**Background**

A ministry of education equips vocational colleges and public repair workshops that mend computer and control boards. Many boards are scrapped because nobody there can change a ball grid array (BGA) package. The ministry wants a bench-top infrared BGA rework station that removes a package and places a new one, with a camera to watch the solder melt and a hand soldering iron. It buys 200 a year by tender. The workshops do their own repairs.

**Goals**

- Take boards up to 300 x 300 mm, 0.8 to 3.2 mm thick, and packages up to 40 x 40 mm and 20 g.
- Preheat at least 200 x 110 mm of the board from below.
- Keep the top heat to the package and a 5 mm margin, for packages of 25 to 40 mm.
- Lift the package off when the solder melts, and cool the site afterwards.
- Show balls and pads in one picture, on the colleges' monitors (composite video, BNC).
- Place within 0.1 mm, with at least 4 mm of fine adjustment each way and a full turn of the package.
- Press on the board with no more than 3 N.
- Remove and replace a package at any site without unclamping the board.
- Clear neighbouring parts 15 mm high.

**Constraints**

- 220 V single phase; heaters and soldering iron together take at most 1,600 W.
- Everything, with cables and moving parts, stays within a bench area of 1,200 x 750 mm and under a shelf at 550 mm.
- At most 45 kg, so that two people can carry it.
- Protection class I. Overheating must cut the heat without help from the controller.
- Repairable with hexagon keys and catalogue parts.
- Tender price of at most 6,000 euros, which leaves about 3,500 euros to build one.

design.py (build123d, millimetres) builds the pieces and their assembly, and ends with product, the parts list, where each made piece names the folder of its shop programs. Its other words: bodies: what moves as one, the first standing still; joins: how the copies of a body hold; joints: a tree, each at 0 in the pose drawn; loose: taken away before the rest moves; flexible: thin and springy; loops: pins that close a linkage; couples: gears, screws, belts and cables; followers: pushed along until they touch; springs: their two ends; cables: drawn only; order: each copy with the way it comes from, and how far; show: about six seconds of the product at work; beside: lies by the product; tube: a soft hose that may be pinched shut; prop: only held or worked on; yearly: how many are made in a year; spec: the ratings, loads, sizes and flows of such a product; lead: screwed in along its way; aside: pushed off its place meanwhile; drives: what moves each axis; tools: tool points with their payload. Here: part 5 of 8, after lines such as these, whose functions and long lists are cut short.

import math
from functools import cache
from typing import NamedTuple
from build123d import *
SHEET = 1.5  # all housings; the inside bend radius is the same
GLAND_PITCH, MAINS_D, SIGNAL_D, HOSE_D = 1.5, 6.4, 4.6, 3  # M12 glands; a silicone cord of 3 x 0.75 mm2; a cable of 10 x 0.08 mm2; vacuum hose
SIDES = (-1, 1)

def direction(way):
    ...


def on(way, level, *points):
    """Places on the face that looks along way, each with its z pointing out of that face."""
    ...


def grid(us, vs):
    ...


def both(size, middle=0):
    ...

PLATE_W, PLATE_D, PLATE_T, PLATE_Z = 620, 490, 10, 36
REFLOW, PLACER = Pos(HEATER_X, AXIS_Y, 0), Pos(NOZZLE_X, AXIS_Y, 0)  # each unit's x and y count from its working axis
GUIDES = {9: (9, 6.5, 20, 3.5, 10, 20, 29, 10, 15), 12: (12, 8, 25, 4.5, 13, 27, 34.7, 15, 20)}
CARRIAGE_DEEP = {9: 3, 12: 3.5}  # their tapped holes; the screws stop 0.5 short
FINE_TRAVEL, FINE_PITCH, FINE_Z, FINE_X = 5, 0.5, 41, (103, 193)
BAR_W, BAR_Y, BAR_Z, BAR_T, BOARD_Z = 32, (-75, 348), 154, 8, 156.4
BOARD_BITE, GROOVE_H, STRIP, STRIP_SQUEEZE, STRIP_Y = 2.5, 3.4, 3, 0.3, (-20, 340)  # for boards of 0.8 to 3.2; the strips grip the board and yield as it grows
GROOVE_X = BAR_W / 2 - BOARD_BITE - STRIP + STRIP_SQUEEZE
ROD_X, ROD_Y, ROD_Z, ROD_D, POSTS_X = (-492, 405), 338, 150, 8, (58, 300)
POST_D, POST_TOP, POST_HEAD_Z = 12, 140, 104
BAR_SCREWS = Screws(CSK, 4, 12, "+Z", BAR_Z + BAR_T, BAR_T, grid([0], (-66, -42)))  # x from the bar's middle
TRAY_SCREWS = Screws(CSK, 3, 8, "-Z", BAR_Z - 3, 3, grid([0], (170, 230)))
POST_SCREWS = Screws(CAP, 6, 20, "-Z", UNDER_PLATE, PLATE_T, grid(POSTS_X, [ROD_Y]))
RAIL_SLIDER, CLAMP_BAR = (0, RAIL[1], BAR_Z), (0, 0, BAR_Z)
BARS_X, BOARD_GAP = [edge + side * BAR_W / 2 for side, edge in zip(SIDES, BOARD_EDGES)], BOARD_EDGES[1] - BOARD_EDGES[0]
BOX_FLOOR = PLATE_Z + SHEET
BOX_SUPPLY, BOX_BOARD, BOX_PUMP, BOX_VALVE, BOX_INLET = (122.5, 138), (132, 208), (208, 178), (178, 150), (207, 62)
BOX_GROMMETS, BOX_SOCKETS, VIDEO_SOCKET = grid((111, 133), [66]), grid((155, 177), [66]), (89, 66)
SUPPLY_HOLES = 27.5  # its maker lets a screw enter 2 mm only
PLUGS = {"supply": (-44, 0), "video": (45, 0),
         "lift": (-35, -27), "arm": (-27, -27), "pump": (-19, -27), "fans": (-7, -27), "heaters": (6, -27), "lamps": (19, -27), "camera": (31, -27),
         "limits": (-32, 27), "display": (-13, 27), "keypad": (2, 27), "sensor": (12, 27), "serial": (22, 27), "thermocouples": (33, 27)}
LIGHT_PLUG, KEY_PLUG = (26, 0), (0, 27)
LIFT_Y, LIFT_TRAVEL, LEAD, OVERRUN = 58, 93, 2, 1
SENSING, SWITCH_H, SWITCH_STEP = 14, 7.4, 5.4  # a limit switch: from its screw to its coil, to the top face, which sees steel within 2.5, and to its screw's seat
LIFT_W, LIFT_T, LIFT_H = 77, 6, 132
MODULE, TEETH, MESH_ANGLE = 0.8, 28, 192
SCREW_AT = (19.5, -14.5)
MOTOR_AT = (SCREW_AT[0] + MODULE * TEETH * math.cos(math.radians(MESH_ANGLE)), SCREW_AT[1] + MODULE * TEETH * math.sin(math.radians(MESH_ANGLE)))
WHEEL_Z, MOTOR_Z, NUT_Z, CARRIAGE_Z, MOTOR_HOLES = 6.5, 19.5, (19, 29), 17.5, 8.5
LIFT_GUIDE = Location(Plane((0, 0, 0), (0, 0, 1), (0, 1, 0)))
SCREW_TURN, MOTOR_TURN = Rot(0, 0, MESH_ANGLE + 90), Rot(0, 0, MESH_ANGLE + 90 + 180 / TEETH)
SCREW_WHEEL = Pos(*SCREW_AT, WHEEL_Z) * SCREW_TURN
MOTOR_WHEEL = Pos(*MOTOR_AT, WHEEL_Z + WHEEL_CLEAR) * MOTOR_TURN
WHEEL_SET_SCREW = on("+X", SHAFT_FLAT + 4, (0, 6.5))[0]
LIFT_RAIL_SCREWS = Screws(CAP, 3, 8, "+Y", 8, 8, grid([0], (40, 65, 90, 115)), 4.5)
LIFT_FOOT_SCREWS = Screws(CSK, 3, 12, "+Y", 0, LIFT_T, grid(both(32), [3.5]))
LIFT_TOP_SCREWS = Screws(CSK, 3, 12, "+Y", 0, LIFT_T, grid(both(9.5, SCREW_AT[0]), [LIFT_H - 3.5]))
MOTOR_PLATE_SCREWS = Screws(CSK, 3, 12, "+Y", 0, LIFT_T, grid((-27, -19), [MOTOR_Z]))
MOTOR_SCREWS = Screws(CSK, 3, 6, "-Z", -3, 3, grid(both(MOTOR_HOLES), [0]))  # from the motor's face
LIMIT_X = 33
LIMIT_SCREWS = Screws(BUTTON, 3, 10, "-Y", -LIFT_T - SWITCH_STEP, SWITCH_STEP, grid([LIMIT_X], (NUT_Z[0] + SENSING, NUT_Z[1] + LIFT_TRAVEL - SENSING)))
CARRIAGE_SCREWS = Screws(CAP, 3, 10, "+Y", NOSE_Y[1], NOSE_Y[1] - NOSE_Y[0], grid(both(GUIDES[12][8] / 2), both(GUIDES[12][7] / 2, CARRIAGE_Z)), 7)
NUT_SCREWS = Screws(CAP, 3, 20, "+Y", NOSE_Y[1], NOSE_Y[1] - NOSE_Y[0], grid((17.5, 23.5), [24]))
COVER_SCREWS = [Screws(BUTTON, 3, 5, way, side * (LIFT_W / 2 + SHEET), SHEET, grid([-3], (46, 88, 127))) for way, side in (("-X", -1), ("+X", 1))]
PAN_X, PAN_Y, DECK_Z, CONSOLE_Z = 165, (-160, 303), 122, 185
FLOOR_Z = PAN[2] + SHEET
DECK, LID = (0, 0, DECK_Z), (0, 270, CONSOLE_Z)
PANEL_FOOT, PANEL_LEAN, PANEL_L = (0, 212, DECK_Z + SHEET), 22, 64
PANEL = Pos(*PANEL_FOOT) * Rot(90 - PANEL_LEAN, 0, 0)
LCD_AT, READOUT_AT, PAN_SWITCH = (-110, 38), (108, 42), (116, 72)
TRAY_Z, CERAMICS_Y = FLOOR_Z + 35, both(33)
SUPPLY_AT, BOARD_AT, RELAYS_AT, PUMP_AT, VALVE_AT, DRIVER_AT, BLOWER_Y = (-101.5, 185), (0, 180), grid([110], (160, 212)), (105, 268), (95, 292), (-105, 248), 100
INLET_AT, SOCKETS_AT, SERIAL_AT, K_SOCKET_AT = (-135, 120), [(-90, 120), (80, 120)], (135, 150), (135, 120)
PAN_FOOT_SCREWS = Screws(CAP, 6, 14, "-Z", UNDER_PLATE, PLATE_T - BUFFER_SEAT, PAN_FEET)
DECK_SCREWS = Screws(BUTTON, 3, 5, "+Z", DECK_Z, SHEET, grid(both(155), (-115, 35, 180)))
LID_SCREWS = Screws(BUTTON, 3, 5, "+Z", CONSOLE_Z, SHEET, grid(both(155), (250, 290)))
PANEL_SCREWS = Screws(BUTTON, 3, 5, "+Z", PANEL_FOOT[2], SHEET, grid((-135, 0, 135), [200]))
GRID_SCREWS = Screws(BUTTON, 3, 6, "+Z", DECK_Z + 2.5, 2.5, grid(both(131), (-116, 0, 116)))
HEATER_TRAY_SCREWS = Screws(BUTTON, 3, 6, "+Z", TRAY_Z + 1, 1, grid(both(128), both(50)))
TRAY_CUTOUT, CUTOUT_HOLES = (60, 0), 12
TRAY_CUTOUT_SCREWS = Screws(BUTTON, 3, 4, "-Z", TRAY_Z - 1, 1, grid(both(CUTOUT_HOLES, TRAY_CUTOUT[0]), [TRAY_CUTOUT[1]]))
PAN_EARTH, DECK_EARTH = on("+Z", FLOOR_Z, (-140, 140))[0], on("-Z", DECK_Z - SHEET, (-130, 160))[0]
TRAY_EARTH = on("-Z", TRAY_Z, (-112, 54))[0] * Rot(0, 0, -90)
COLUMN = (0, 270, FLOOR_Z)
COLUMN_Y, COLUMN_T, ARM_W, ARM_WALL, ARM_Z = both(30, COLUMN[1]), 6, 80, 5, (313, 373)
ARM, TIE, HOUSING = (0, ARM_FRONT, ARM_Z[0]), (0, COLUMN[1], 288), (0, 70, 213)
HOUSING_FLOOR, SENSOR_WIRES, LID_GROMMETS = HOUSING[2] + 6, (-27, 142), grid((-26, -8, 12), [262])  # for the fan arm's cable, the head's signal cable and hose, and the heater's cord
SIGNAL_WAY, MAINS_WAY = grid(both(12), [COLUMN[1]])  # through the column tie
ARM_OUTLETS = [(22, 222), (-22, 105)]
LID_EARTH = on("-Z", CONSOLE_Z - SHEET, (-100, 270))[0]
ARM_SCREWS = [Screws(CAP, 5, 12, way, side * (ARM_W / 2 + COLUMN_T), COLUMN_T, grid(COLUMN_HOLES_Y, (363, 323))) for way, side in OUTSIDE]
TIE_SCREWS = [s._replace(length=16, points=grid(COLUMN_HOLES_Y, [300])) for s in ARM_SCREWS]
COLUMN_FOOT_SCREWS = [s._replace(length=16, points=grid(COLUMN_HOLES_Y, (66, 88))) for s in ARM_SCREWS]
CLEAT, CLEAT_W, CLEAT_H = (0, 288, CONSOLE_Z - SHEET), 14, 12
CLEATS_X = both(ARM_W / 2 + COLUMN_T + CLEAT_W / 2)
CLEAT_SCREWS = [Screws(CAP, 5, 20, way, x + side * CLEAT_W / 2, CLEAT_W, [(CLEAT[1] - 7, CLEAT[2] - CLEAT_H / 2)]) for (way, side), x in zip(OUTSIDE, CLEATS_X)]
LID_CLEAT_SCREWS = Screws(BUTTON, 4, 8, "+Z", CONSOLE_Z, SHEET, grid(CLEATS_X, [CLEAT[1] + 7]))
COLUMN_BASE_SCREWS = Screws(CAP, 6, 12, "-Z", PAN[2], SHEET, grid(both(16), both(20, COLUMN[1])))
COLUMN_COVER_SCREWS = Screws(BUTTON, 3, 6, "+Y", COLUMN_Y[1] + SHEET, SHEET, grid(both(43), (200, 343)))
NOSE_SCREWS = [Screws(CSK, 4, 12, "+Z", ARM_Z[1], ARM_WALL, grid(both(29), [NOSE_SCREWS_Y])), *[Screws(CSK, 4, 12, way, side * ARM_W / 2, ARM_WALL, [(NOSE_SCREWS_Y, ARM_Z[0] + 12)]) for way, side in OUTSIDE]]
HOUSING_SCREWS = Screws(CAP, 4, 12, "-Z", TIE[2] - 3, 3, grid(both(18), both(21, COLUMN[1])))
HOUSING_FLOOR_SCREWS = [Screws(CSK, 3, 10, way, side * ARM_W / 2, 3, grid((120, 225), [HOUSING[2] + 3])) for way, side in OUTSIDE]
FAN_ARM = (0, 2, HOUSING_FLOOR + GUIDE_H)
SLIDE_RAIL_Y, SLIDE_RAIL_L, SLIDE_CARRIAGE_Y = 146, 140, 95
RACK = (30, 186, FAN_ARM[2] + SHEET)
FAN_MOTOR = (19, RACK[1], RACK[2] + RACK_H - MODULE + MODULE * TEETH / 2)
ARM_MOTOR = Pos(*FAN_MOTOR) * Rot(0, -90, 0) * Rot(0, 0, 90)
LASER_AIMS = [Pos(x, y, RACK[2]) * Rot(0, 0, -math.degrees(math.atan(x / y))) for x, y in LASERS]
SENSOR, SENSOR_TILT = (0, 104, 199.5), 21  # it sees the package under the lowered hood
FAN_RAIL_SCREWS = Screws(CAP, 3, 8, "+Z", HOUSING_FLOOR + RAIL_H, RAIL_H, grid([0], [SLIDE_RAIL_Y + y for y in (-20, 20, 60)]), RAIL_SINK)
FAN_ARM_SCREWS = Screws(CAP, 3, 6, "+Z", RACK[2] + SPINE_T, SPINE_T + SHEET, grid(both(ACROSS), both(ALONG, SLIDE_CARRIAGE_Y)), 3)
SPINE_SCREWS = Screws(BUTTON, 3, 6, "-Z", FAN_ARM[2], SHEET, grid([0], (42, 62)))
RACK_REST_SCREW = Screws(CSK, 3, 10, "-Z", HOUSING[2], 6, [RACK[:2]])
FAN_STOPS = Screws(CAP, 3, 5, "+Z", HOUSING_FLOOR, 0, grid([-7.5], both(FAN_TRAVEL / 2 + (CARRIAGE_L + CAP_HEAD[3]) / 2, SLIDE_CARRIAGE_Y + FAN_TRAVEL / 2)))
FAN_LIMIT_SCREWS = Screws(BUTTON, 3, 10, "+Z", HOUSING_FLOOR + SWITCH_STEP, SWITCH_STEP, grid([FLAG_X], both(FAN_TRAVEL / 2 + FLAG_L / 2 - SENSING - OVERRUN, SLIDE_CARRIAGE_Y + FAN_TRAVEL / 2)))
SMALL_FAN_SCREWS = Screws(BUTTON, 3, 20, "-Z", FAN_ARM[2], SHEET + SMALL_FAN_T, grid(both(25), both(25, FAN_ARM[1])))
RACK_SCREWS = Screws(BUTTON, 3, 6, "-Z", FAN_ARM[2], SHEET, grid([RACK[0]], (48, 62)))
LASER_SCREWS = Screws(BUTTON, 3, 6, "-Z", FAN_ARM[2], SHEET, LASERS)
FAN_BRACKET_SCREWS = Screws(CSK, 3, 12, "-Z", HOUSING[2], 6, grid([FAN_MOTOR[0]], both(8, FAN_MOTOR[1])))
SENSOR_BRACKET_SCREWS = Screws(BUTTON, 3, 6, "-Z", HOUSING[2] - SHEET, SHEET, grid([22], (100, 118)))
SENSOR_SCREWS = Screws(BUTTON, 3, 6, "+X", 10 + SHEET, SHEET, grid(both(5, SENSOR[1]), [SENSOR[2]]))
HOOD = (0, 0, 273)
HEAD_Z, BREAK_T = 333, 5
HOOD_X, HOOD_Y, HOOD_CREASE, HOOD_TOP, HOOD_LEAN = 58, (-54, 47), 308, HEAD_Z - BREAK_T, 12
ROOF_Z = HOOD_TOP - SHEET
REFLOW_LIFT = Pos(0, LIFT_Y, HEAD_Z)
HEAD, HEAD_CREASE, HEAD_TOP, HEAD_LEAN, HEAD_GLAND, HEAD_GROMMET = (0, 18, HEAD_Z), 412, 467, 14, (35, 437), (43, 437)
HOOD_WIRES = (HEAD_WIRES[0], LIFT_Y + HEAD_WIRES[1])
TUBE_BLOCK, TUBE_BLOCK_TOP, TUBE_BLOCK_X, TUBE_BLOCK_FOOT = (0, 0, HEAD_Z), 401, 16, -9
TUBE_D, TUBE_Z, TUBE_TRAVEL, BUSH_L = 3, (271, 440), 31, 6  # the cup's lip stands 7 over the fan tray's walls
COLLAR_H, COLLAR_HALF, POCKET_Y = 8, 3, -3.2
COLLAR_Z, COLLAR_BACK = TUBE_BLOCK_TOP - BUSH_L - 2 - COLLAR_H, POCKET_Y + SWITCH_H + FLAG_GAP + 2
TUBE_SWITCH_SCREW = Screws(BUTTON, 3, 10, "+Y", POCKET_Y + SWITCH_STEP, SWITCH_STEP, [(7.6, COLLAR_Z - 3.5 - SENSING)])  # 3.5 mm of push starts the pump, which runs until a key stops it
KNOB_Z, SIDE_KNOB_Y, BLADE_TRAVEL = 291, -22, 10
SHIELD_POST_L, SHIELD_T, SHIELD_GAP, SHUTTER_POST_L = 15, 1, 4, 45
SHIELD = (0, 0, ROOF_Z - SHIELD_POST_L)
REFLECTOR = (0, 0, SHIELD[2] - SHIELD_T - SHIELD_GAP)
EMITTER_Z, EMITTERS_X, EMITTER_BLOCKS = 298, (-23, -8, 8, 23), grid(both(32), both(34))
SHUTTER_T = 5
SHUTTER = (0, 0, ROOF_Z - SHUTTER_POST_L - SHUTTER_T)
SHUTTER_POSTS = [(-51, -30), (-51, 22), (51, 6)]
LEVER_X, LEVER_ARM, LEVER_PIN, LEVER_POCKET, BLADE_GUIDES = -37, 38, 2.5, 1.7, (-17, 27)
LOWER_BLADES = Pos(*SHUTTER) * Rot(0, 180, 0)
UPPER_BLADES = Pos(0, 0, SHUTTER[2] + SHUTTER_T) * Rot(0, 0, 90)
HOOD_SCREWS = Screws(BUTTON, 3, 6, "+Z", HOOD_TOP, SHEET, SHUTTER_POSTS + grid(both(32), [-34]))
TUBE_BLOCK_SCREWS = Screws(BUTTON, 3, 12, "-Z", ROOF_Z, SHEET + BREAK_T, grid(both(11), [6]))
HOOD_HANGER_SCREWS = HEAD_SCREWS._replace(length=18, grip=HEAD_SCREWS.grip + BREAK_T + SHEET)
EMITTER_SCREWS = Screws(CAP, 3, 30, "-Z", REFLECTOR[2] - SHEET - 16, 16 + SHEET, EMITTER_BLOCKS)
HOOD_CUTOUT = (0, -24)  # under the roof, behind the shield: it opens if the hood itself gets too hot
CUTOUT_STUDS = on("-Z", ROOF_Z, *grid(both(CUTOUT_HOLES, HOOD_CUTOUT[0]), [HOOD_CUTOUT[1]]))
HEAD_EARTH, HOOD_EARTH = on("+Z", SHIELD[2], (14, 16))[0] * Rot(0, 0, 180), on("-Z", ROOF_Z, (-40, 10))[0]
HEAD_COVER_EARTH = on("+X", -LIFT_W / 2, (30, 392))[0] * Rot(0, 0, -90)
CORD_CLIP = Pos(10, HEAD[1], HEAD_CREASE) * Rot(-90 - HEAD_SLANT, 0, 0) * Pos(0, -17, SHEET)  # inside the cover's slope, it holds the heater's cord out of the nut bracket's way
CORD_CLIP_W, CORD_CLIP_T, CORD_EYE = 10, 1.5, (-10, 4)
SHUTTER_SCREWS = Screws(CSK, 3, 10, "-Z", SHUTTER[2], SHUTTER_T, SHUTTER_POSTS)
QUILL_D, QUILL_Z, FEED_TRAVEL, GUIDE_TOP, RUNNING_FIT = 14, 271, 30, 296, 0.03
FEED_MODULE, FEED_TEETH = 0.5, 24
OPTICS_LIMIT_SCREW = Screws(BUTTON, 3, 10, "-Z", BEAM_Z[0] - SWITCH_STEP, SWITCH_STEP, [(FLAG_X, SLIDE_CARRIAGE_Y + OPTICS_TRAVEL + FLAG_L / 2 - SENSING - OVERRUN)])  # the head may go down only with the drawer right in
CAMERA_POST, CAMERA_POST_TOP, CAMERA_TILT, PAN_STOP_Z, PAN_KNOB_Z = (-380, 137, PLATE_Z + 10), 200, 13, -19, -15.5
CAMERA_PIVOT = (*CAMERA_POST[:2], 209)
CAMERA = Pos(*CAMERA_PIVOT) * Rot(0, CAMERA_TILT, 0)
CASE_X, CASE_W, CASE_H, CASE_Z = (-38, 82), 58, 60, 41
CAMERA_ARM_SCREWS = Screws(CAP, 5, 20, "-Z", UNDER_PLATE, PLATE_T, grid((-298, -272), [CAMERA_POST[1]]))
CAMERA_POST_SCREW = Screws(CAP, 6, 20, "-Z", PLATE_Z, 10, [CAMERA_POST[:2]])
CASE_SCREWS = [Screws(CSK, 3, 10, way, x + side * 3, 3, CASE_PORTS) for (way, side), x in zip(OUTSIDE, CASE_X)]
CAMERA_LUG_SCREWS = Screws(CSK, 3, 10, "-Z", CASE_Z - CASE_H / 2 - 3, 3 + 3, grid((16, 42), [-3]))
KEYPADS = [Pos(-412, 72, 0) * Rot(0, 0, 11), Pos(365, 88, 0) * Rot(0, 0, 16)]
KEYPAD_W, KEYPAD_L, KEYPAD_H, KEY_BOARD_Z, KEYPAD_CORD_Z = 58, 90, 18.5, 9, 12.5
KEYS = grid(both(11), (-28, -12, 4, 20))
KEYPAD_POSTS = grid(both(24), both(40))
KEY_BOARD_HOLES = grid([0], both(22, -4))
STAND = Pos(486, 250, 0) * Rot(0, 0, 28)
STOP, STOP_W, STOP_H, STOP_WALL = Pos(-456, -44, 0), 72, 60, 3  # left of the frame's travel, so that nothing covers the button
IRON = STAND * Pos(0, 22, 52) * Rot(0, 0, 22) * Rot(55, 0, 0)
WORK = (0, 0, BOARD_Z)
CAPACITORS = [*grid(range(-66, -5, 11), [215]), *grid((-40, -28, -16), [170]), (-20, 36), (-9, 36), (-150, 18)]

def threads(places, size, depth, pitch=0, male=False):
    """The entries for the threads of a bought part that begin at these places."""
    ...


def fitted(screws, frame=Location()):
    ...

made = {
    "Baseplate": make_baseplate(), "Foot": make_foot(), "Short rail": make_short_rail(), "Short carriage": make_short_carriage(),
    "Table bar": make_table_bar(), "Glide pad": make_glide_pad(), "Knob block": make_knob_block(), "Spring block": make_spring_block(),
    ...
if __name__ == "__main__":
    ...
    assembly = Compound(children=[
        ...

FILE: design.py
        REFLOW * Pos(0, CERAMICS_Y[0], TRAY_Z + 1) * made["Ceramic plate"],  # Ceramic plate-1
        REFLOW * Pos(0, CERAMICS_Y[0], TRAY_Z + 1) * made["Ceramic clip"],  # Ceramic clip-1
        REFLOW * Pos(0, CERAMICS_Y[1], TRAY_Z + 1) * made["Ceramic plate"],  # Ceramic plate-2
        REFLOW * Pos(0, CERAMICS_Y[1], TRAY_Z + 1) * made["Ceramic clip"],  # Ceramic clip-2
        REFLOW * on("-Z", TRAY_Z, TRAY_CUTOUT)[0] * made["Thermal switch"],  # Thermal switch-1
        *fitted(TRAY_CUTOUT_SCREWS, REFLOW),  # Button screw M3x4
        *fitted(HEATER_TRAY_SCREWS, REFLOW),  # Button screw M3x6
        REFLOW * on("-Y", PAN_Y[0], PAN_SWITCH)[0] * made["Reflow switch"],  # Reflow switch-1
        REFLOW * on("+Y", PAN_Y[1], INLET_AT)[0] * made["Mains inlet"],  # Mains inlet-2
        REFLOW * on("+Y", PAN_Y[1], SERIAL_AT)[0] * made["Serial socket"],  # Serial socket-1
        REFLOW * on("+Y", PAN_Y[1], K_SOCKET_AT)[0] * made["Thermocouple socket"],  # Thermocouple socket-1
        *[REFLOW * at * made["Round socket"] for at in on("+Y", PAN_Y[1], *SOCKETS_AT)],  # Round socket
        *[REFLOW * at * made["Socket nut"] for at in on("-Y", PAN_Y[1] - SHEET, *SOCKETS_AT)],  # Socket nut
        *[REFLOW * at * made["Round plug"] for at in on("+Y", PAN_Y[1], *SOCKETS_AT)],  # Round plug
        REFLOW * Pos(*TIE) * made["Column tie"],  # Column tie-1
        REFLOW * Pos(*HOUSING) * made["Fan housing"],  # Fan housing-1
        *[REFLOW * at * made["Loom grommet"] for at in on("+Z", TIE[2], SIGNAL_WAY, MAINS_WAY)],  # Loom grommet
        *fitted(HOUSING_SCREWS, REFLOW),  # Cap screw M4x12
        REFLOW * Pos(*ARM) * made["Reflow arm"],  # Reflow arm-1
        REFLOW * on("-Z", ARM_Z[0], SIGNAL_WAY)[0] * made["Arm grommet"],  # Arm grommet-1
        REFLOW * on("-Z", ARM_Z[0], MAINS_WAY)[0] * made["Cable gland"],  # Cable gland-1
        *[REFLOW * at * Pos(*COLUMN) * made["Column plate"] for at in [Pos(side * (ARM_W + COLUMN_T) / 2, 0, 0) for side in SIDES]],  # Column plate
        *fitted(TIE_SCREWS[0], REFLOW),  # Cap screw M5x16
        *fitted(TIE_SCREWS[1], REFLOW),  # Cap screw M5x16
        *fitted(ARM_SCREWS[0], REFLOW),  # Cap screw M5x12
        *fitted(ARM_SCREWS[1], REFLOW),  # Cap screw M5x12
        *[REFLOW * at * Pos(*CLEAT) * made["Column cleat"] for at in [Pos(x, 0, 0) for x in CLEATS_X]],  # Column cleat
        *fitted(CLEAT_SCREWS[0], REFLOW),  # Cap screw M5x20
        *fitted(CLEAT_SCREWS[1], REFLOW),  # Cap screw M5x20
        REFLOW * Pos(*COLUMN) * made["Column foot"],  # Column foot-1
        *fitted(COLUMN_FOOT_SCREWS[0], REFLOW),  # Cap screw M5x16
        *fitted(COLUMN_FOOT_SCREWS[1], REFLOW),  # Cap screw M5x16
        REFLOW * Pos(*LID) * made["Column cover"],  # Column cover-1
        *fitted(COLUMN_COVER_SCREWS, REFLOW),  # Button screw M3x6
        *[REFLOW * at * made["Arm grommet"] for at in on("+Z", ARM_Z[1], *ARM_OUTLETS)],  # Arm grommet
        REFLOW * Pos(*HOUSING) * made["Housing floor"],  # Housing floor-1
        REFLOW * Pos(*SENSOR_WIRES, HOUSING_FLOOR) * made["Floor grommet"],  # Floor grommet-1
        REFLOW * Pos(0, SLIDE_RAIL_Y, HOUSING_FLOOR) * Rot(0, 0, 90) * made["Slide rail"],  # Slide rail-2
        REFLOW * Pos(0, SLIDE_CARRIAGE_Y, HOUSING_FLOOR) * Rot(0, 0, 90) * made["Slide carriage"],  # Slide carriage-2
        *fitted(FAN_RAIL_SCREWS, REFLOW),  # Cap screw M3x8
        *fitted(FAN_STOPS, REFLOW),  # Cap screw M3x5
        *[REFLOW * at * made["Limit switch"] for at in [at * Rot(0, 0, turn) for at, turn in zip(on("+Z", HOUSING_FLOOR, *FAN_LIMIT_SCREWS.points), (90, -90))]],  # Limit switch
        *fitted(FAN_LIMIT_SCREWS, REFLOW),  # Button screw M3x10
        REFLOW * Pos(*RACK[:2], HOUSING_FLOOR) * made["Rack rest"],  # Rack rest-1
        *fitted(RACK_REST_SCREW, REFLOW),  # Countersunk screw M3x10
        REFLOW * Pos(*FAN_ARM) * made["Fan tray"],  # Fan tray-1
        REFLOW * Pos(*FAN_ARM[:2], RACK[2]) * made["Top fan frame"],  # Top fan frame-1
        REFLOW * Pos(*FAN_ARM[:2], RACK[2]) * made["Top fan rotor"],  # Top fan rotor-1
        REFLOW * Pos(*FAN_ARM) * made["Catch plate"],  # Catch plate-1
        *[REFLOW * at * made["Clinch nut M3"] for at in SMALL_FAN_SCREWS.nuts(1)],  # Clinch nut M3
        *fitted(SMALL_FAN_SCREWS, REFLOW),  # Button screw M3x20
        REFLOW * Pos(*RACK) * made["Fan rack"],  # Fan rack-1
        *fitted(RACK_SCREWS, REFLOW),  # Button screw M3x6
        REFLOW * Pos(*FAN_ARM) * made["Tray spine"],  # Tray spine-1
        *fitted(SPINE_SCREWS, REFLOW),  # Button screw M3x6
        *[REFLOW * at * made["Laser"] for at in LASER_AIMS],  # Laser
        *fitted(LASER_SCREWS, REFLOW),  # Button screw M3x6
        *fitted(FAN_ARM_SCREWS, REFLOW),  # Cap screw M3x6
        REFLOW * Pos(*FAN_MOTOR) * made["Fan motor bracket"],  # Fan motor bracket-1
        REFLOW * ARM_MOTOR * made["Arm motor"],  # Arm motor-1
        REFLOW * ARM_MOTOR * made["Arm motor shaft"],  # Arm motor shaft-1
        *fitted(MOTOR_SCREWS, REFLOW * ARM_MOTOR),  # Countersunk screw M3x6
        REFLOW * ARM_MOTOR * Pos(0, 0, WHEEL_Z - MOTOR_Z) * made["Drive wheel"],  # Drive wheel-3
        REFLOW * ARM_MOTOR * Pos(0, 0, WHEEL_Z - MOTOR_Z) * WHEEL_SET_SCREW * made["Set screw M3x4"],  # Set screw M3x4-7
        *fitted(FAN_BRACKET_SCREWS, REFLOW),  # Countersunk screw M3x12
        REFLOW * Pos(*SENSOR) * made["Sensor bracket"],  # Sensor bracket-1
        REFLOW * Pos(*SENSOR) * made["Infrared sensor"],  # Infrared sensor-1
        *fitted(SENSOR_SCREWS, REFLOW),  # Button screw M3x6
        *fitted(SENSOR_BRACKET_SCREWS, REFLOW),  # Button screw M3x6
        *fitted(HOUSING_FLOOR_SCREWS[0], REFLOW),  # Countersunk screw M3x10
        *fitted(HOUSING_FLOOR_SCREWS[1], REFLOW),  # Countersunk screw M3x10
        *fitted(COLUMN_BASE_SCREWS, REFLOW),  # Cap screw M6x12
        REFLOW * Pos(*DECK) * made["Base deck"],  # Base deck-1
        *[REFLOW * at * made["Clinch nut M3"] for at in GRID_SCREWS.nuts() + PANEL_SCREWS.nuts()],  # Clinch nut M3
        REFLOW * DECK_EARTH * Pos(0, 0, -SHEET) * made["Earth stud"],  # Earth stud-3
        REFLOW * DECK_EARTH * made["Earth tag"],  # Earth tag-4
        REFLOW * DECK_EARTH * Pos(0, 0, 1) * made["Nut M3"],  # Nut M3-3
        REFLOW * Pos(*DECK) * made["Heater grid"],  # Heater grid-1
        REFLOW * Pos(*DECK) * made["Grid frame"],  # Grid frame-1
        *fitted(GRID_SCREWS, REFLOW),  # Button screw M3x6
        REFLOW * Pos(*PANEL_FOOT) * made["Display panel"],  # Display panel-1
        *fitted(PANEL_SCREWS, REFLOW),  # Button screw M3x5
        REFLOW * PANEL * Pos(*LCD_AT, 0) * made["Display bezel"],  # Display bezel-1
        REFLOW * PANEL * Pos(*LCD_AT, 0) * made["Display screen"],  # Display screen-1
        REFLOW * PANEL * Pos(*READOUT_AT, 0) * made["Iron readout"],  # Iron readout-1

        *fitted(DECK_SCREWS, REFLOW),  # Button screw M3x5
        REFLOW * Pos(*LID) * made["Console lid"],  # Console lid-1
        *[REFLOW * at * made["Grommet"] for at in on("+Z", CONSOLE_Z, *LID_GROMMETS)],  # Grommet
        REFLOW * LID_EARTH * Pos(0, 0, -SHEET) * made["Earth stud"],  # Earth stud-4
        REFLOW * LID_EARTH * made["Earth tag"],  # Earth tag-5
        REFLOW * LID_EARTH * Pos(0, 0, 1) * made["Nut M3"],  # Nut M3-4
        *fitted(LID_SCREWS, REFLOW),  # Button screw M3x5
        *fitted(LID_CLEAT_SCREWS, REFLOW),  # Button screw M4x8
        REFLOW * REFLOW_LIFT * made["Lift plate"],  # Lift plate-2
        REFLOW * REFLOW_LIFT * Pos(0, 0, 65) * LIFT_GUIDE * made["Lift rail"],  # Lift rail-2
        REFLOW * REFLOW_LIFT * Pos(0, 0, CARRIAGE_Z) * LIFT_GUIDE * made["Lift carriage"],  # Lift carriage-2
        *fitted(LIFT_RAIL_SCREWS, REFLOW * REFLOW_LIFT),  # Cap screw M3x8
        *[REFLOW * REFLOW_LIFT * at * made["Limit switch"] for at in [on("-Y", -LIFT_T, at)[0] * Rot(0, 0, turn) for at, turn in zip(LIMIT_SCREWS.points, (90, -90))]],  # Limit switch
        *fitted(LIMIT_SCREWS, REFLOW * REFLOW_LIFT),  # Button screw M3x10
        REFLOW * REFLOW_LIFT * Pos(*SCREW_AT, 0) * SCREW_TURN * made["Lead screw"],  # Lead screw-2
        REFLOW * REFLOW_LIFT * Pos(*SCREW_AT, NUT_Z[0]) * made["Lead nut"],  # Lead nut-2
        REFLOW * REFLOW_LIFT * made["Nut bracket"],  # Nut bracket-2
        REFLOW * REFLOW_LIFT * SCREW_WHEEL * made["Drive wheel"],  # Drive wheel-4
        REFLOW * REFLOW_LIFT * SCREW_WHEEL * WHEEL_SET_SCREW * made["Set screw M3x4"],  # Set screw M3x4-8
        REFLOW * REFLOW_LIFT * Pos(*SCREW_AT, 2) * made["Bearing inner ring"],  # Bearing inner ring-3
        REFLOW * REFLOW_LIFT * Pos(*SCREW_AT, 2) * made["Bearing outer ring"],  # Bearing outer ring-3
        REFLOW * REFLOW_LIFT * Pos(*SCREW_AT, LIFT_H - 6) * made["Bearing inner ring"],  # Bearing inner ring-4
        REFLOW * REFLOW_LIFT * Pos(*SCREW_AT, LIFT_H - 6) * made["Bearing outer ring"],  # Bearing outer ring-4
        REFLOW * REFLOW_LIFT * made["Lift top"],  # Lift top-2
        REFLOW * REFLOW_LIFT * made["Lift foot"],  # Lift foot-2
        *fitted(LIFT_FOOT_SCREWS, REFLOW * REFLOW_LIFT),  # Countersunk screw M3x12
        *fitted(LIFT_TOP_SCREWS, REFLOW * REFLOW_LIFT),  # Countersunk screw M3x12
        REFLOW * REFLOW_LIFT * made["Motor plate"],  # Motor plate-2
        REFLOW * REFLOW_LIFT * Pos(*MOTOR_AT, MOTOR_Z) * made["Lift motor"],  # Lift motor-2
        REFLOW * REFLOW_LIFT * Pos(*MOTOR_AT, MOTOR_Z) * MOTOR_TURN * made["Lift motor shaft"],  # Lift motor shaft-2
        *fitted(MOTOR_SCREWS, REFLOW * REFLOW_LIFT * Pos(*MOTOR_AT, MOTOR_Z)),  # Countersunk screw M3x6
        REFLOW * REFLOW_LIFT * MOTOR_WHEEL * made["Drive wheel"],  # Drive wheel-5
        REFLOW * REFLOW_LIFT * MOTOR_WHEEL * WHEEL_SET_SCREW * made["Set screw M3x4"],  # Set screw M3x4-9
        *fitted(MOTOR_PLATE_SCREWS, REFLOW * REFLOW_LIFT),  # Countersunk screw M3x12
        REFLOW * REFLOW_LIFT * made["Arm nose"],  # Arm nose-1
        *fitted(CARRIAGE_SCREWS, REFLOW * REFLOW_LIFT),  # Cap screw M3x10
        *fitted(NUT_SCREWS, REFLOW * REFLOW_LIFT),  # Cap screw M3x20
        REFLOW * Pos(*HOOD) * made["Hood"],  # Hood-1
        REFLOW * HOOD_EARTH * Pos(0, 0, -SHEET) * made["Earth stud"],  # Earth stud-5
        REFLOW * HOOD_EARTH * made["Earth tag"],  # Earth tag-6
        REFLOW * HOOD_EARTH * Pos(0, 0, 1) * made["Nut M3"],  # Nut M3-5
        *[REFLOW * at * Pos(0, 0, -SHEET) * made["Flush stud"] for at in CUTOUT_STUDS],  # Flush stud
        REFLOW * on("-Z", ROOF_Z, HOOD_CUTOUT)[0] * made["Hood cutout"],  # Hood cutout-1
        *[REFLOW * at * Pos(0, 0, 1) * made["Nut M3"] for at in CUTOUT_STUDS],  # Nut M3
        REFLOW * Pos(*HEAD) * made["Heat break"],  # Heat break-1
        REFLOW * Pos(*TUBE_BLOCK) * made["Tube block"],  # Tube block-1
        REFLOW * Pos(0, 0, TUBE_BLOCK_TOP - BUSH_L) * made["Tube bush"],  # Tube bush-1
        REFLOW * Pos(0, 0, TUBE_Z[0]) * made["Removal tube"],  # Removal tube-1
        REFLOW * Pos(0, 0, COLLAR_Z) * made["Tube collar"],  # Tube collar-1
        REFLOW * on("+Y", COLLAR_BACK, (0, COLLAR_Z + COLLAR_H / 2))[0] * made["Hose nipple"],  # Hose nipple-1
        REFLOW * Pos(0, 0, HEAD_Z + BUSH_L) * made["Tube spring"],  # Tube spring-1
        REFLOW * Pos(0, 0, HEAD_Z) * made["Tube bush"],  # Tube bush-2
        REFLOW * Pos(0, 0, TUBE_BLOCK_TOP + TUBE_TRAVEL) * made["Tube cap"],  # Tube cap-1
        REFLOW * on("+Y", POCKET_Y, *TUBE_SWITCH_SCREW.points)[0] * Rot(0, 0, 90) * made["Limit switch"],  # Limit switch-9
        *fitted(TUBE_SWITCH_SCREW, REFLOW),  # Button screw M3x10
        *fitted(TUBE_BLOCK_SCREWS, REFLOW),  # Button screw M3x12
        REFLOW * Pos(*REFLECTOR) * made["Reflector"],  # Reflector-1
        *[REFLOW * at * made["Shield spacer"] for at in on("+Z", REFLECTOR[2], *EMITTER_BLOCKS)],  # Shield spacer
        REFLOW * Pos(*SHIELD) * made["Heat shield"],  # Heat shield-1
        REFLOW * HEAD_EARTH * Pos(0, 0, -SHIELD_T) * made["Earth stud"],  # Earth stud-6
        REFLOW * HEAD_EARTH * made["Earth tag"],  # Earth tag-7
        REFLOW * HEAD_EARTH * Pos(0, 0, 1) * made["Nut M3"],  # Nut M3-8
        REFLOW * Pos(0, EMITTER_BLOCKS[0][1], EMITTER_Z) * made["End block"],  # End block-1
        *[REFLOW * at * made["Quartz tube"] for at in on("+Y", EMITTER_BLOCKS[0][1], *grid(EMITTERS_X, [EMITTER_Z]))],  # Quartz tube
        REFLOW * Pos(0, EMITTER_BLOCKS[1][1], EMITTER_Z) * Rot(0, 0, 180) * made["End block"],  # End block-2
        *[REFLOW * at * made["Reflector standoff"] for at in on("+Z", SHIELD[2], *EMITTER_BLOCKS)],  # Reflector standoff
        *fitted(EMITTER_SCREWS, REFLOW),  # Cap screw M3x30
        REFLOW * Pos(*SHUTTER) * made["Shutter plate"],  # Shutter plate-1
        *[REFLOW * at * made["Shutter standoff"] for at in on("+Z", SHUTTER[2] + SHUTTER_T, *SHUTTER_POSTS)],  # Shutter standoff
        *fitted(SHUTTER_SCREWS, REFLOW),  # Countersunk screw M3x10
        REFLOW * LOWER_BLADES * Pos(LEVER_X, 0, -SHUTTER_T) * made["Lever pivot"],  # Lever pivot-1
        REFLOW * LOWER_BLADES * Pos(LEVER_X, 0, -1.6) * made["Blade lever"],  # Blade lever-1
        *[REFLOW * at * made["Lever pin"] for at in [LOWER_BLADES * Pos(LEVER_X, y, -1.6) for y in both(LEVER_ARM)]],  # Lever pin
        REFLOW * LOWER_BLADES * made["Front blade"],  # Front blade-1
        REFLOW * on("+Y", HOOD_Y[0] + 2 * SHEET, (0, KNOB_Z))[0] * made["Clinch nut M3"],  # Clinch nut M3-36
        REFLOW * LOWER_BLADES * Rot(0, 0, 180) * made["Plain blade"],  # Plain blade-1
        *[REFLOW * at * made["Blade screw"] for at in [LOWER_BLADES * at for at in on("+Z", 0, *grid(BLADE_GUIDES, both(LEVER_ARM)))]],  # Blade screw
        REFLOW * UPPER_BLADES * Pos(LEVER_X, 0, -SHUTTER_T) * made["Lever pivot"],  # Lever pivot-2
        REFLOW * UPPER_BLADES * Pos(LEVER_X, 0, -1.6) * made["Blade lever"],  # Blade lever-2
        *[REFLOW * at * made["Lever pin"] for at in [UPPER_BLADES * Pos(LEVER_X, y, -1.6) for y in both(LEVER_ARM)]],  # Lever pin
        REFLOW * UPPER_BLADES * made["Side blade"],  # Side blade-1
        REFLOW * on("-X", HOOD_X - 2 * SHEET, (SIDE_KNOB_Y, KNOB_Z))[0] * made["Clinch nut M3"],  # Clinch nut M3-37
        REFLOW * UPPER_BLADES * Rot(0, 0, 180) * made["Plain blade"],  # Plain blade-2
        *[REFLOW * at * made["Blade screw"] for at in [UPPER_BLADES * at for at in on("+Z", 0, *grid(BLADE_GUIDES, both(LEVER_ARM)))]],  # Blade screw
        *fitted(HOOD_SCREWS, REFLOW),  # Button screw M3x6
        REFLOW * on("-Y", HOOD_Y[0], (0, KNOB_Z))[0] * made["Aperture knob"],  # Aperture knob-1
        REFLOW * on("+X", HOOD_X, (SIDE_KNOB_Y, KNOB_Z))[0] * made["Aperture knob"],  # Aperture knob-2
        REFLOW * Pos(0, 0, TUBE_Z[0]) * made["Suction cup"],  # Suction cup-1
        *fitted(HOOD_HANGER_SCREWS, REFLOW * REFLOW_LIFT),  # Cap screw M3x18
        REFLOW * Pos(*HOOD_WIRES, HOOD_TOP) * made["Hood grommet"],  # Hood grommet-1
        REFLOW * Pos(*HOOD_WIRES, HEAD_Z + 6) * made["Foot grommet"],  # Foot grommet-1
        REFLOW * Pos(*HEAD) * made["Head cover"],  # Head cover-1
        REFLOW * on("+X", LIFT_W / 2 + SHEET, HEAD_GLAND)[0] * made["Cable gland"],  # Cable gland-2
        REFLOW * on("-X", LIFT_W / 2, HEAD_GLAND)[0] * Rot(0, 0, 90) * made["Gland nut"],  # Gland nut-1
        REFLOW * on("-X", -LIFT_W / 2 - SHEET, HEAD_GROMMET)[0] * made["Grommet"],  # Grommet-6
        REFLOW * HEAD_COVER_EARTH * Pos(0, 0, -SHEET) * made["Earth stud"],  # Earth stud-7
        REFLOW * HEAD_COVER_EARTH * made["Earth tag"],  # Earth tag-8
        REFLOW * HEAD_COVER_EARTH * Pos(0, 0, 1) * made["Nut M3"],  # Nut M3-9
        REFLOW * CORD_CLIP * Pos(0, 0, -SHEET) * made["Clip stud"],  # Clip stud-1
        REFLOW * CORD_CLIP * made["Cord clip"],  # Cord clip-1
        REFLOW * CORD_CLIP * Pos(0, 0, CORD_CLIP_T) * made["Nut M3"],  # Nut M3-10
        REFLOW * TRAY_EARTH * Pos(0, 0, -1) * made["Earth stud"],  # Earth stud-8
        REFLOW * TRAY_EARTH * made["Earth tag"],  # Earth tag-9
        REFLOW * TRAY_EARTH * Pos(0, 0, 1) * made["Nut M3"],  # Nut M3-11
        *fitted(COVER_SCREWS[0], REFLOW * REFLOW_LIFT),  # Button screw M3x5
        *fitted(COVER_SCREWS[1], REFLOW * REFLOW_LIFT),  # Button screw M3x5
        *fitted(NOSE_SCREWS[0], REFLOW),  # Countersunk screw M4x12
        *fitted(NOSE_SCREWS[1], REFLOW),  # Countersunk screw M4x12
        *fitted(NOSE_SCREWS[2], REFLOW),  # Countersunk screw M4x12
        *fitted(PAN_FOOT_SCREWS, REFLOW),  # Cap screw M6x14
        *[at * made["Rod post"] for at in on("+Z", PLATE_Z, *POST_SCREWS.points)],  # Rod post
        *fitted(POST_SCREWS),  # Cap screw M6x20
        *[at * made["Post head"] for at in on("+Z", POST_HEAD_Z, *POST_SCREWS.points)],  # Post head
        Pos(ROD_X[0], ROD_Y, ROD_Z) * Rot(0, 90, 0) * made["Rear rod"],  # Rear rod-1
        *[at * made["Set screw M4x5"] for at in on("-Y", ROD_Y - ROD_D / 2 - 5, *grid(POSTS_X, [ROD_Z - 1])) + on("-Y", ROD_Y - POST_D / 2 - 5, *grid(POSTS_X, [POST_HEAD_Z + 28]))],  # Set screw M4x5
        Pos(BARS_X[0], 0, 0) * Pos(*CLAMP_BAR) * made["Clamp bar"],  # Clamp bar-1
        Pos(BARS_X[0] + GROOVE_X, sum(STRIP_Y) / 2, BOARD_Z) * made["Grip strip"],  # Grip strip-1
        *fitted(BAR_SCREWS, Pos(BARS_X[0], 0, 0)),  # Countersunk screw M4x12
        Pos(BARS_X[1], 0, 0) * Pos(*CLAMP_BAR) * made["Clamp bar"],  # Clamp bar-2
        Pos(BARS_X[1] - GROOVE_X, sum(STRIP_Y) / 2, BOARD_Z) * Rot(0, 0, 180) * made["Grip strip"],  # Grip strip-2
        Pos(BARS_X[1], 0, 0) * Pos(*CLAMP_BAR) * made["Package tray"],  # Package tray-1
        *fitted(TRAY_SCREWS, Pos(BARS_X[1], 0, 0)),  # Countersunk screw M3x8
        *fitted(BAR_SCREWS, Pos(BARS_X[1], 0, 0)),  # Countersunk screw M4x12
        Pos(*WORK) * made["Main board"],  # Main board-1
        Pos(*WORK) * made["Board slots"],  # Board slots-1
        Pos(*WORK) * made["Board socket"],  # Board socket-1
        Pos(*WORK) * made["Board header"],  # Board header-1
        Pos(*WORK) * made["Board game port"],  # Board game port-1
        Pos(*WORK) * made["Board printer port"],  # Board printer port-1
        *[at * made["Board capacitor"] for at in on("+Z", BOARD_Z + 1.6, *CAPACITORS)],  # Board capacitor
        Pos(*CAMERA_POST) * made["Camera arm"],  # Camera arm-1
        Pos(*CAMERA_POST) * made["Camera post"],  # Camera post-1
        Pos(*CAMERA_PIVOT) * on("+Y", -8.5, (0, PAN_STOP_Z))[0] * made["Pan stop"],  # Pan stop-1
        *fitted(CAMERA_POST_SCREW),  # Cap screw M6x20
        *fitted(CAMERA_ARM_SCREWS),  # Cap screw M5x20
        Pos(*CAMERA_PIVOT) * made["Camera head"],  # Camera head-1
        Pos(*CAMERA_PIVOT) * on("+Y", POST_D / 2 + 6, (0, PAN_KNOB_Z))[0] * made["Pan knob"],  # Pan knob-1
        CAMERA * made["Camera case"],  # Camera case-1
        CAMERA * on("-Z", CASE_Z - CASE_H / 2, (-22, 0))[0] * made["Housing grommet"],  # Housing grommet-3
        CAMERA * Pos(0, 0, CASE_Z) * made["Process camera"],  # Process camera-1
        CAMERA * made["Camera lug"],  # Camera lug-1
        *fitted(CAMERA_LUG_SCREWS, CAMERA),  # Countersunk screw M3x10
        CAMERA * made["Camera back"],  # Camera back-1
        *fitted(CASE_SCREWS[0], CAMERA),  # Countersunk screw M3x10
        CAMERA * made["Camera front"],  # Camera front-1
        *fitted(CASE_SCREWS[1], CAMERA),  # Countersunk screw M3x10
        CAMERA * on("+Y", 9, (0, 0))[0] * made["Tilt knob"],  # Tilt knob-1
        KEYPADS[0] * made["Keypad case"],  # Keypad case-1
        KEYPADS[0] * on("+Y", KEYPAD_L / 2, (0, KEYPAD_CORD_Z))[0] * made["Cord grip"],  # Cord grip-1
        KEYPADS[0] * Pos(0, 0, KEY_BOARD_Z) * made["Key board"],  # Key board-1
        *[KEYPADS[0] * at * made["Key"] for at in on("+Z", KEY_BOARD_Z + 1.6, *KEYS)],  # Key
        *[KEYPADS[0] * at * made["Tapping screw"] for at in on("+Z", KEY_BOARD_Z + 1.6, *KEY_BOARD_HOLES)],  # Tapping screw
        KEYPADS[0] * Pos(0, 0, KEYPAD_H) * made["Reflow keypad lid"],  # Reflow keypad lid-1
        *[KEYPADS[0] * at * made["Tapping screw"] for at in on("+Z", KEYPAD_H + SHEET, *KEYPAD_POSTS)],  # Tapping screw
        KEYPADS[1] * made["Keypad case"],  # Keypad case-2
        KEYPADS[1] * on("+Y", KEYPAD_L / 2, (0, KEYPAD_CORD_Z))[0] * made["Cord grip"],  # Cord grip-2
        KEYPADS[1] * Pos(0, 0, KEY_BOARD_Z) * made["Key board"],  # Key board-2
        *[KEYPADS[1] * at * made["Key"] for at in on("+Z", KEY_BOARD_Z + 1.6, *KEYS[:3] + KEYS[4:])],  # Key
        *[KEYPADS[1] * at * made["Tapping screw"] for at in on("+Z", KEY_BOARD_Z + 1.6, *KEY_BOARD_HOLES)],  # Tapping screw
        KEYPADS[1] * Pos(0, 0, KEYPAD_H) * made["Placer keypad lid"],  # Placer keypad lid-1
        *[KEYPADS[1] * at * made["Tapping screw"] for at in on("+Z", KEYPAD_H + SHEET, *KEYPAD_POSTS)],  # Tapping screw
        STAND * made["Iron stand"],  # Iron stand-1
        STAND * made["Sponge"],  # Sponge-1
        IRON * made["Soldering iron"],  # Soldering iron-1
        STOP * made["Stop box"],  # Stop box-1
        STOP * Pos(0, 0, STOP_H) * made["Stop button"],  # Stop button-1
    ])


def copies(name, first, last):
    return [f"{name}-{k}" for k in range(first, last + 1)]


def at(frame, *place):
    return list((frame * Pos(*place)).position)


def joint(name, kind, carrier, place, axis, travel=None, moves=None, **words):
    return {"name": name, "type": kind, "on": carrier, "moves": moves or name, "at": list(place), "axis": list(direction(axis)), **({"range": list(travel)} if travel else {}), **words}


def lift_joints(unit, frame, first, rise=0):
    return [joint(f"{unit} lift", "slide", "ground", at(frame, 0, 4, CARRIAGE_Z + rise), "+Z", (rise - LIFT_TRAVEL, rise), f"{unit} head", after=first),
            joint(f"{unit} screw", "hinge", f"{unit} head", at(frame, *SCREW_AT, 4), "+Z"),
            joint(f"{unit} motor", "hinge", f"{unit} head", at(frame, *MOTOR_AT, MOTOR_Z), "+Z")]


def lift_couples(unit, k, wheel):
    return [{"follows": f"{unit} screw", "drive": f"{unit} lift", "ratio": 360 / LEAD, "between": [f"Lead screw-{k}", f"Lead nut-{k}"], "unit": True},
            {"follows": f"{unit} motor", "drive": f"{unit} screw", "ratio": -1, "between": [f"Drive wheel-{wheel + 1}", f"Drive wheel-{wheel}"]}]


def blade_joints(way, frame, knob):
    axis = "+" + way.upper()
    return [joint(f"{way} aperture", "slide", "reflow head", at(frame, 0, -LEVER_ARM, 0.75), axis, both(BLADE_TRAVEL), f"{way} blade", holds_by=[knob, "Hood-1"]),
            joint(f"{way} lever", "hinge", "reflow head", at(frame, LEVER_X, 0, -0.85), "+Z", both(16)),
            joint(f"{way} follower", "slide", "reflow head", at(frame, 0, LEVER_ARM, 0.75), axis, both(BLADE_TRAVEL))]


def blade_loops(way, frame, along):
    return [{"between": [f"{way} {body}", f"{way} lever"], "type": "slot", "at": at(frame, LEVER_X, side * LEVER_ARM, 0.7), "axis": [0, 0, 1], "along": along} for body, side in (("blade", -1), ("follower", 1))]


def cable(d, finish, *runs):
    """Each run is a body, its frame, and points (x, y, z); a fourth value names the way in which the cable passes that point."""
    stops = [(body, frame, p, (frame * Pos(*p[:3])).position) for body, frame, *points in runs for p in points]
    through = []
    for before, (body, frame, p, place), after in zip(stops[:1] + stops, stops, stops[1:] + stops[-1:]):
        between = sum(((b - a).normalized() for a, b in ((before[3], place), (place, after[3])) if a != b), Vector())
        way = (frame * Pos(direction(p[3]))).position - frame.position if p[3:] else between.normalized()
        through.append([body, list(place), list(way)])
    return {"d": d, "finish": finish, "through": through}


def lead(d, finish, board, plug, *points):
    """A cable that rises from one of a control board's plugs."""
    frame, x, y, z = board
    x, y = x + PLUGS[plug][0], y + PLUGS[plug][1]
    return cable(d, finish, ("ground", frame, (x, y, z, "+Z"), *points))


def abreast(stops, left, right):
    """Two ways that follow one, at these distances to each side of it."""
    aside, ways = Vector(1, 0, 0) if abs(stops[0][2][0]) < 0.9 else Vector(0, 0, 1), ([], [])
    for body, place, way in stops:
        aside = aside - Vector(way) * aside.dot(Vector(way))
        aside = aside.normalized() if aside.length > 0.1 else Vector(way).cross(Vector(ways[0][-1][2])).normalized()
        for stops_aside, off in zip(ways, (-left, right)):
            stops_aside.append([body, list(Vector(place) + aside * off), way])
    return ways


def twin(*runs):
    """The two cores of a motor, lamp or fan."""
    ways = abreast(cable(TAIL_D, BLACK, *runs)["through"], TAIL_D / 2, TAIL_D / 2)
    return [{"d": TAIL_D, "finish": colour, "through": way} for colour, way in zip(("red plastic", "black plastic"), ways)]


def triple(*runs):
    """The three cores of an inductive switch: 24 V, its output and 0 V."""
    middle = cable(TAIL_D, BLACK, *runs)["through"]
    left, right = abreast(middle, TAIL_D, TAIL_D)
    return [{"d": TAIL_D, "finish": colour, "through": way} for colour, way in zip(("red plastic", "yellow plastic", "black plastic"), (left, middle, right))]


def pair(source, runs, sink):
    """A head's signal cable and, tied beside it, the vacuum hose from source to sink."""
    first, *middle, last = cable(SIGNAL_D, BLACK, *runs)["through"]
    signal, hose = abreast(middle, HOSE_D / 2, SIGNAL_D / 2)
    before, after = (cable(HOSE_D, BLACK, *end)["through"] for end in (source, sink))
    return [{"d": SIGNAL_D, "finish": BLACK, "through": [first, *signal, last]}, {"d": HOSE_D, "finish": BLACK, "through": before + hose + after}]


def head_leads(body, frame, junction, *across):
    """From the signal cable's end in a head to its lift motor, and round the nut bracket's ear to both limit switches."""
    tail_y, (low, high) = -LIFT_T - SWITCH_STEP / 2, (z for x, z in LIMIT_SCREWS.points)
    return [*twin((body, frame, junction, (-3, -20, 92), (*MOTOR_AT, MOTOR_Z + 52, "-Z"))),
            *triple((body, frame, junction, *across, (36.8, -22, 66, "+Y"), (36.8, -12, 62), (LIMIT_X, tail_y, 50, "-Z"), (LIMIT_X, tail_y, low + 6, "-Z"))),
            *triple((body, frame, junction, *across, (36.8, -22, 76, "+Y"), (36.8, -12, 80), (LIMIT_X, tail_y, 92, "+Z"), (LIMIT_X, tail_y, high - 6, "+Z")))]


def carriage_threads(size):
    top, _, _, along, apart = GUIDES[size][4:]
    return threads(on("+Z", top, *grid(both(along / 2), both(apart / 2))), 3, CARRIAGE_DEEP[size])


SUPPLY_THREADS = threads(on("-Z", 0, *grid(both(SUPPLY_HOLES), [0])), 3, 2)
FEED_TURN = 360 * FEED_TRAVEL / (math.pi * FEED_MODULE * FEED_TEETH)
FINE_TURN = 360 * FINE_TRAVEL / FINE_PITCH
LIFT_FORCE = 0.035 * 2 * math.pi / (LEAD / 1000) * 0.3  # N, from the motor's torque; 0.3 is the efficiency of wheels and screw together
ARM_FORCE = 0.3 / (MODULE * TEETH / 2000) * 0.8
HERE = Location()
CLIP_WAY = Plane(CORD_CLIP).z_dir
REFLOW_BOARD, PLACER_BOARD = (REFLOW, *BOARD_AT, FLOOR_Z + 9.6), (HERE, *BOX_BOARD, BOX_FLOOR + 9.6)
LIVE, NEUTRAL, EARTH, BLACK, GREY, SLEEVE, HOSE = "#7a4a21 plastic", "blue plastic", "#8fb52a plastic", "black rubber", "light grey rubber", "white plastic", "#dfe6e4 plastic"
KEYPAD_LEAD = ((0, KEY_PLUG[1] + 3, KEYPAD_CORD_Z, "+Y"), (0, KEYPAD_L / 2 + 7, KEYPAD_CORD_Z, "+Y"), (0, 76, 5))
TAIL_D, CORE_D = 0.8, 2.2  # one signal core; one mains core
DRAWER_TAIL_Y = OPTICS_LIMIT_SCREW.points[0][1] - 6  # where the drawer switch's cores leave it
HEATER_CORD, REFLOW_LOOM, FAN_LOOM = ((x, 226, 112) for x, y in LID_GROMMETS[::-1])  # where the cables' sheaths begin
HEAD_LOOM, OPTICS_LOOM = ((x, 228, z, "+Y") for x, z in BOX_GROMMETS)
CORD_END, REFLOW_END, FAN_END, PLACER_END = (*HOOD_WIRES, 395, "-Z"), (-24, *HEAD_GROMMET, "+X"), (-14, 232, 274, "-Y"), (28, 26, 400, "-X")  # and where they end

product = {
    "name": "Infrared BGA rework and placement station",
    "yearly": 200,
    "pieces": {
        "Baseplate": {"folder": "baseplate", "material": "aluminium 6061-T6", "finish": "black anodised"},
        "Foot": {"bought": "rubber foot 27 x 26 with M8 stud", "finish": "black rubber", "grams": 26, "material": "rubber", "threads": threads(on("+Z", 8, (0, 0)), 8, 8, male=True)},
        "Short rail": {"bought": "profile rail and carriage miniature 9, standard, 60 long, 1.86 kN", "finish": "ground steel", "grams": 23, "material": "bearing steel"},
        "Short carriage": {"bought": "profile rail and carriage miniature 9, standard, 60 long, 1.86 kN", "finish": "ground steel", "grams": 16, "material": "bearing steel", "threads": carriage_threads(9)},
        "Table bar": {"folder": "table_bar", "material": "aluminium 6061-T6", "finish": "black anodised"},
        "Glide pad": {"bought": "PTFE glide pad 10 x 3", "finish": "white plastic", "grams": 0.5, "material": "PTFE"},
        "Knob block": {"folder": "knob_block", "material": "aluminium 6061-T6", "finish": "black anodised"},
        "Spring block": {"folder": "spring_block", "material": "aluminium 6061-T6", "finish": "black anodised"},
        "Dowel pin": {"bought": "ISO2338 4x28", "finish": "steel"},
        "Table spring": {"folder": "table_spring", "material": "stainless steel 304", "finish": "steel"},
        "Bell crank": {"folder": "bell_crank", "material": "mild steel S235", "finish": "blackened steel"},
        "Crank pin": {"bought": "ISO2338 6x28", "finish": "steel"},
        "Crank screw": {"bought": "shoulder screw 6 x 8, M5", "finish": "blackened steel", "grams": 6, "material": "steel", "threads": threads(on("+Z", 0, (0, 0)), 5, 7, male=True)},
        "Fine screw": {"bought": "fine adjustment screw M6 x 0.5 x 47 with knurled knob and ring groove", "finish": "blackened steel", "grams": 66, "material": "steel", "threads": threads(on("+Z", 0, (0, 0)), 6, 47, FINE_PITCH, male=True)},
        "Stop circlip": {"bought": "DIN6799 4", "finish": "blackened steel", "flexible": True},
        "Lower table": {"folder": "lower_table", "material": "aluminium 6061-T6", "finish": "black anodised"},
        "Table rail": {"bought": "profile rail and carriage miniature 9, standard, 200 long, 1.86 kN", "finish": "ground steel", "grams": 76, "material": "bearing steel"},
        "Table carriage": {"bought": "profile rail and carriage miniature 9, standard, 200 long, 1.86 kN", "finish": "ground steel", "grams": 16, "material": "bearing steel", "threads": carriage_threads(9)},
        "Upper table": {"folder": "upper_table", "material": "aluminium 6061-T6", "finish": "black anodised"},
        "Rail bracket": {"folder": "rail_bracket", "material": "aluminium 6061-T6", "finish": "black anodised"},
        "Rail clip": {"folder": "rail_clip", "material": "steel DC01", "finish": "black paint"},
        "Front rail": {"folder": "front_rail", "material": "aluminium 6063-T6", "finish": "aluminium"},
        "Nut M4": {"bought": "ISO4032 M4", "finish": "stainless steel"},
        "Frame rail": {"bought": "profile rail and carriage miniature 9, standard, 800 long, 1.86 kN", "finish": "ground steel", "grams": 304, "material": "bearing steel"},
        "Frame carriage": {"bought": "profile rail and carriage miniature 9, standard, 800 long, 1.86 kN", "finish": "ground steel", "grams": 16, "material": "bearing steel", "threads": carriage_threads(9)},
        "Frame bar": {"folder": "frame_bar", "material": "aluminium 6063-T6", "finish": "aluminium"},
        "Lock knob": {"bought": "knurled thumb screw M3 x 16", "finish": "black plastic", "grams": 2, "material": "PA6 on steel", "threads": threads(on("+Z", 0, (0, 0)), 3, 16, male=True)},
        "Left slider": {"folder": "left_slider", "material": "aluminium 6063-T6", "finish": "aluminium"},
        "Right slider": {"folder": "right_slider", "material": "aluminium 6063-T6", "finish": "aluminium"},
        "Set screw M3x8": {"bought": "ISO4026 M3x8", "finish": "blackened steel"},
        "Slider knob": {"bought": "knurled thumb screw M5 x 14", "finish": "black plastic", "grams": 6, "material": "PA6 on steel", "threads": threads(on("+Z", 0, (0, 0)), 5, 14, male=True)},
        "Fan box chassis": {"folder": "fan_box_chassis", "material": "steel DC01", "finish": "#343c44 paint"},
        "Clinch nut M3": {"bought": "CLINCH M3", "finish": "stainless steel"},
        "Board standoff": {"bought": "hexagon standoff M3 x 8, male and female", "finish": "brass", "grams": 1.5, "material": "brass", "threads": threads(on("+Z", 8, (0, 0)), 3, 6) + threads(on("+Z", 0, (0, 0)), 3, 6, male=True)},
        "Control board": {"folder": "control_board", "material": "FR4", "finish": "green"},
        "Power supply": {"bought": "caged switching power supply with screw terminals, 24 V 2.7 A, 65 W, 91 x 60 x 33", "finish": "aluminium", "grams": 164, "material": "aluminium", "threads": SUPPLY_THREADS},
        "Supply terminals": {"bought": "caged switching power supply with screw terminals, 24 V 2.7 A, 65 W, 91 x 60 x 33", "finish": "black plastic", "grams": 8, "material": "PA6"},
        "Washer": {"bought": "ISO7089 M3", "finish": "stainless steel"},
        "Vacuum pump": {"bought": "diaphragm vacuum pump 12 V 7 W, 0.05 MPa, with filter and rubber mount", "finish": "grey plastic", "grams": 120, "material": "PA6 and steel"},
        "Vent valve": {"bought": "miniature solenoid valve 3/2, 12 V 1 W, vents when off, 3 mm nipples", "finish": "zinc steel", "grams": 18, "material": "steel"},
        "Mains inlet": {"bought": "fused mains inlet, IEC 60320 C14, 250 V 10 A, snap-in", "finish": "black plastic", "grams": 17, "material": "PA6"},
        "Grommet": {"bought": "rubber grommet for a 12 mm hole, bore 8", "finish": "black rubber", "grams": 0.5, "material": "rubber"},
        "Round socket": {"bought": "circular panel socket GX12, 6 poles, 5 A", "finish": "nickel", "grams": 9, "material": "brass", "threads": threads(on("+Z", 0, (0, 0)), 12, 8, 1, male=True) + threads(on("+Z", 7, (0, 0)), 12, 5, 1, male=True)},
        "Video socket": {"bought": "insulated BNC panel socket, 75 ohm, M12 x 1", "finish": "nickel", "grams": 9, "material": "brass", "threads": threads(on("+Z", 0, (0, 0)), 12, 8, 1, male=True)},
        "Socket nut": {"bought": "panel nut M12 x 1", "finish": "nickel", "grams": 2, "material": "brass", "threads": threads(on("+Z", 3, (0, 0)), 12, 3, 1)},
        "Round plug": {"bought": "circular cable plug GX12, 6 poles, 5 A", "finish": "nickel", "grams": 12, "material": "brass", "threads": threads(on("-Z", 2.5, (0, 0)), 12, 4.5, 1)},
        "Earth tag": {"bought": "ring terminal M3 with toothed lock washer, earth", "finish": "tin", "grams": 1, "material": "copper"},
        "Fan box cover": {"folder": "fan_box_cover", "material": "steel DC01", "finish": "#343c44 paint"},
        "Earth stud": {"bought": "STUD M3x6", "finish": "stainless steel"},
        "Nut M3": {"bought": "ISO4032 M3", "finish": "stainless steel"},
        "Board fan frame": {"bought": "axial fan with brushless motor, 120 x 120 x 25, 12 V 3.6 W", "finish": "black plastic", "grams": 101, "material": "PBT"},
        "Board fan rotor": {"bought": "axial fan with brushless motor, 120 x 120 x 25, 12 V 3.6 W", "finish": "black plastic", "grams": 70, "material": "PBT"},
        "Fan guard": {"bought": "wire finger guard for a 120 mm fan", "finish": "chrome", "grams": 45, "material": "steel"},
        "Placer switch": {"bought": "lit rocker switch 21 x 15, 6 A 230 V, snap-in", "finish": "red plastic", "grams": 5, "material": "PA6"},
        "Placer beam": {"folder": "placer_beam", "material": "aluminium 6063-T6", "finish": "#e2e4e5 anodised"},
        "Slide rail": {"bought": "profile rail and carriage miniature 9, standard, 140 long, 1.86 kN", "finish": "ground steel", "grams": 53, "material": "bearing steel"},
        "Slide carriage": {"bought": "profile rail and carriage miniature 9, standard, 140 long, 1.86 kN", "finish": "ground steel", "grams": 16, "material": "bearing steel", "threads": carriage_threads(9)},
        "Limit switch": {"bought": "flat inductive limit switch 8 x 7.4 x 23, top sensing, 2.5 mm, 24 V, three-wire NPN open collector", "finish": "#e0b020 plastic", "grams": 4, "material": "PBT"},
        "Pillar plate": {"folder": "pillar_plate", "material": "aluminium 6061-T6", "finish": "#e2e4e5 anodised"},
        "Pillar foot": {"folder": "pillar_foot", "material": "aluminium 6061-T6", "finish": "#e2e4e5 anodised"},
        "Pillar front": {"folder": "pillar_front", "material": "steel DC01", "finish": "#343c44 paint"},
        "Pillar back": {"folder": "pillar_back", "material": "steel DC01", "finish": "#e2e4e5 paint"},
        "Cable clamp": {"bought": "nylon P clamp for an 8 mm bundle, 14 wide", "finish": "black plastic", "grams": 1.2, "material": "PA6"},
        "Lift plate": {"folder": "lift_plate", "material": "aluminium 6061-T6", "finish": "aluminium"},
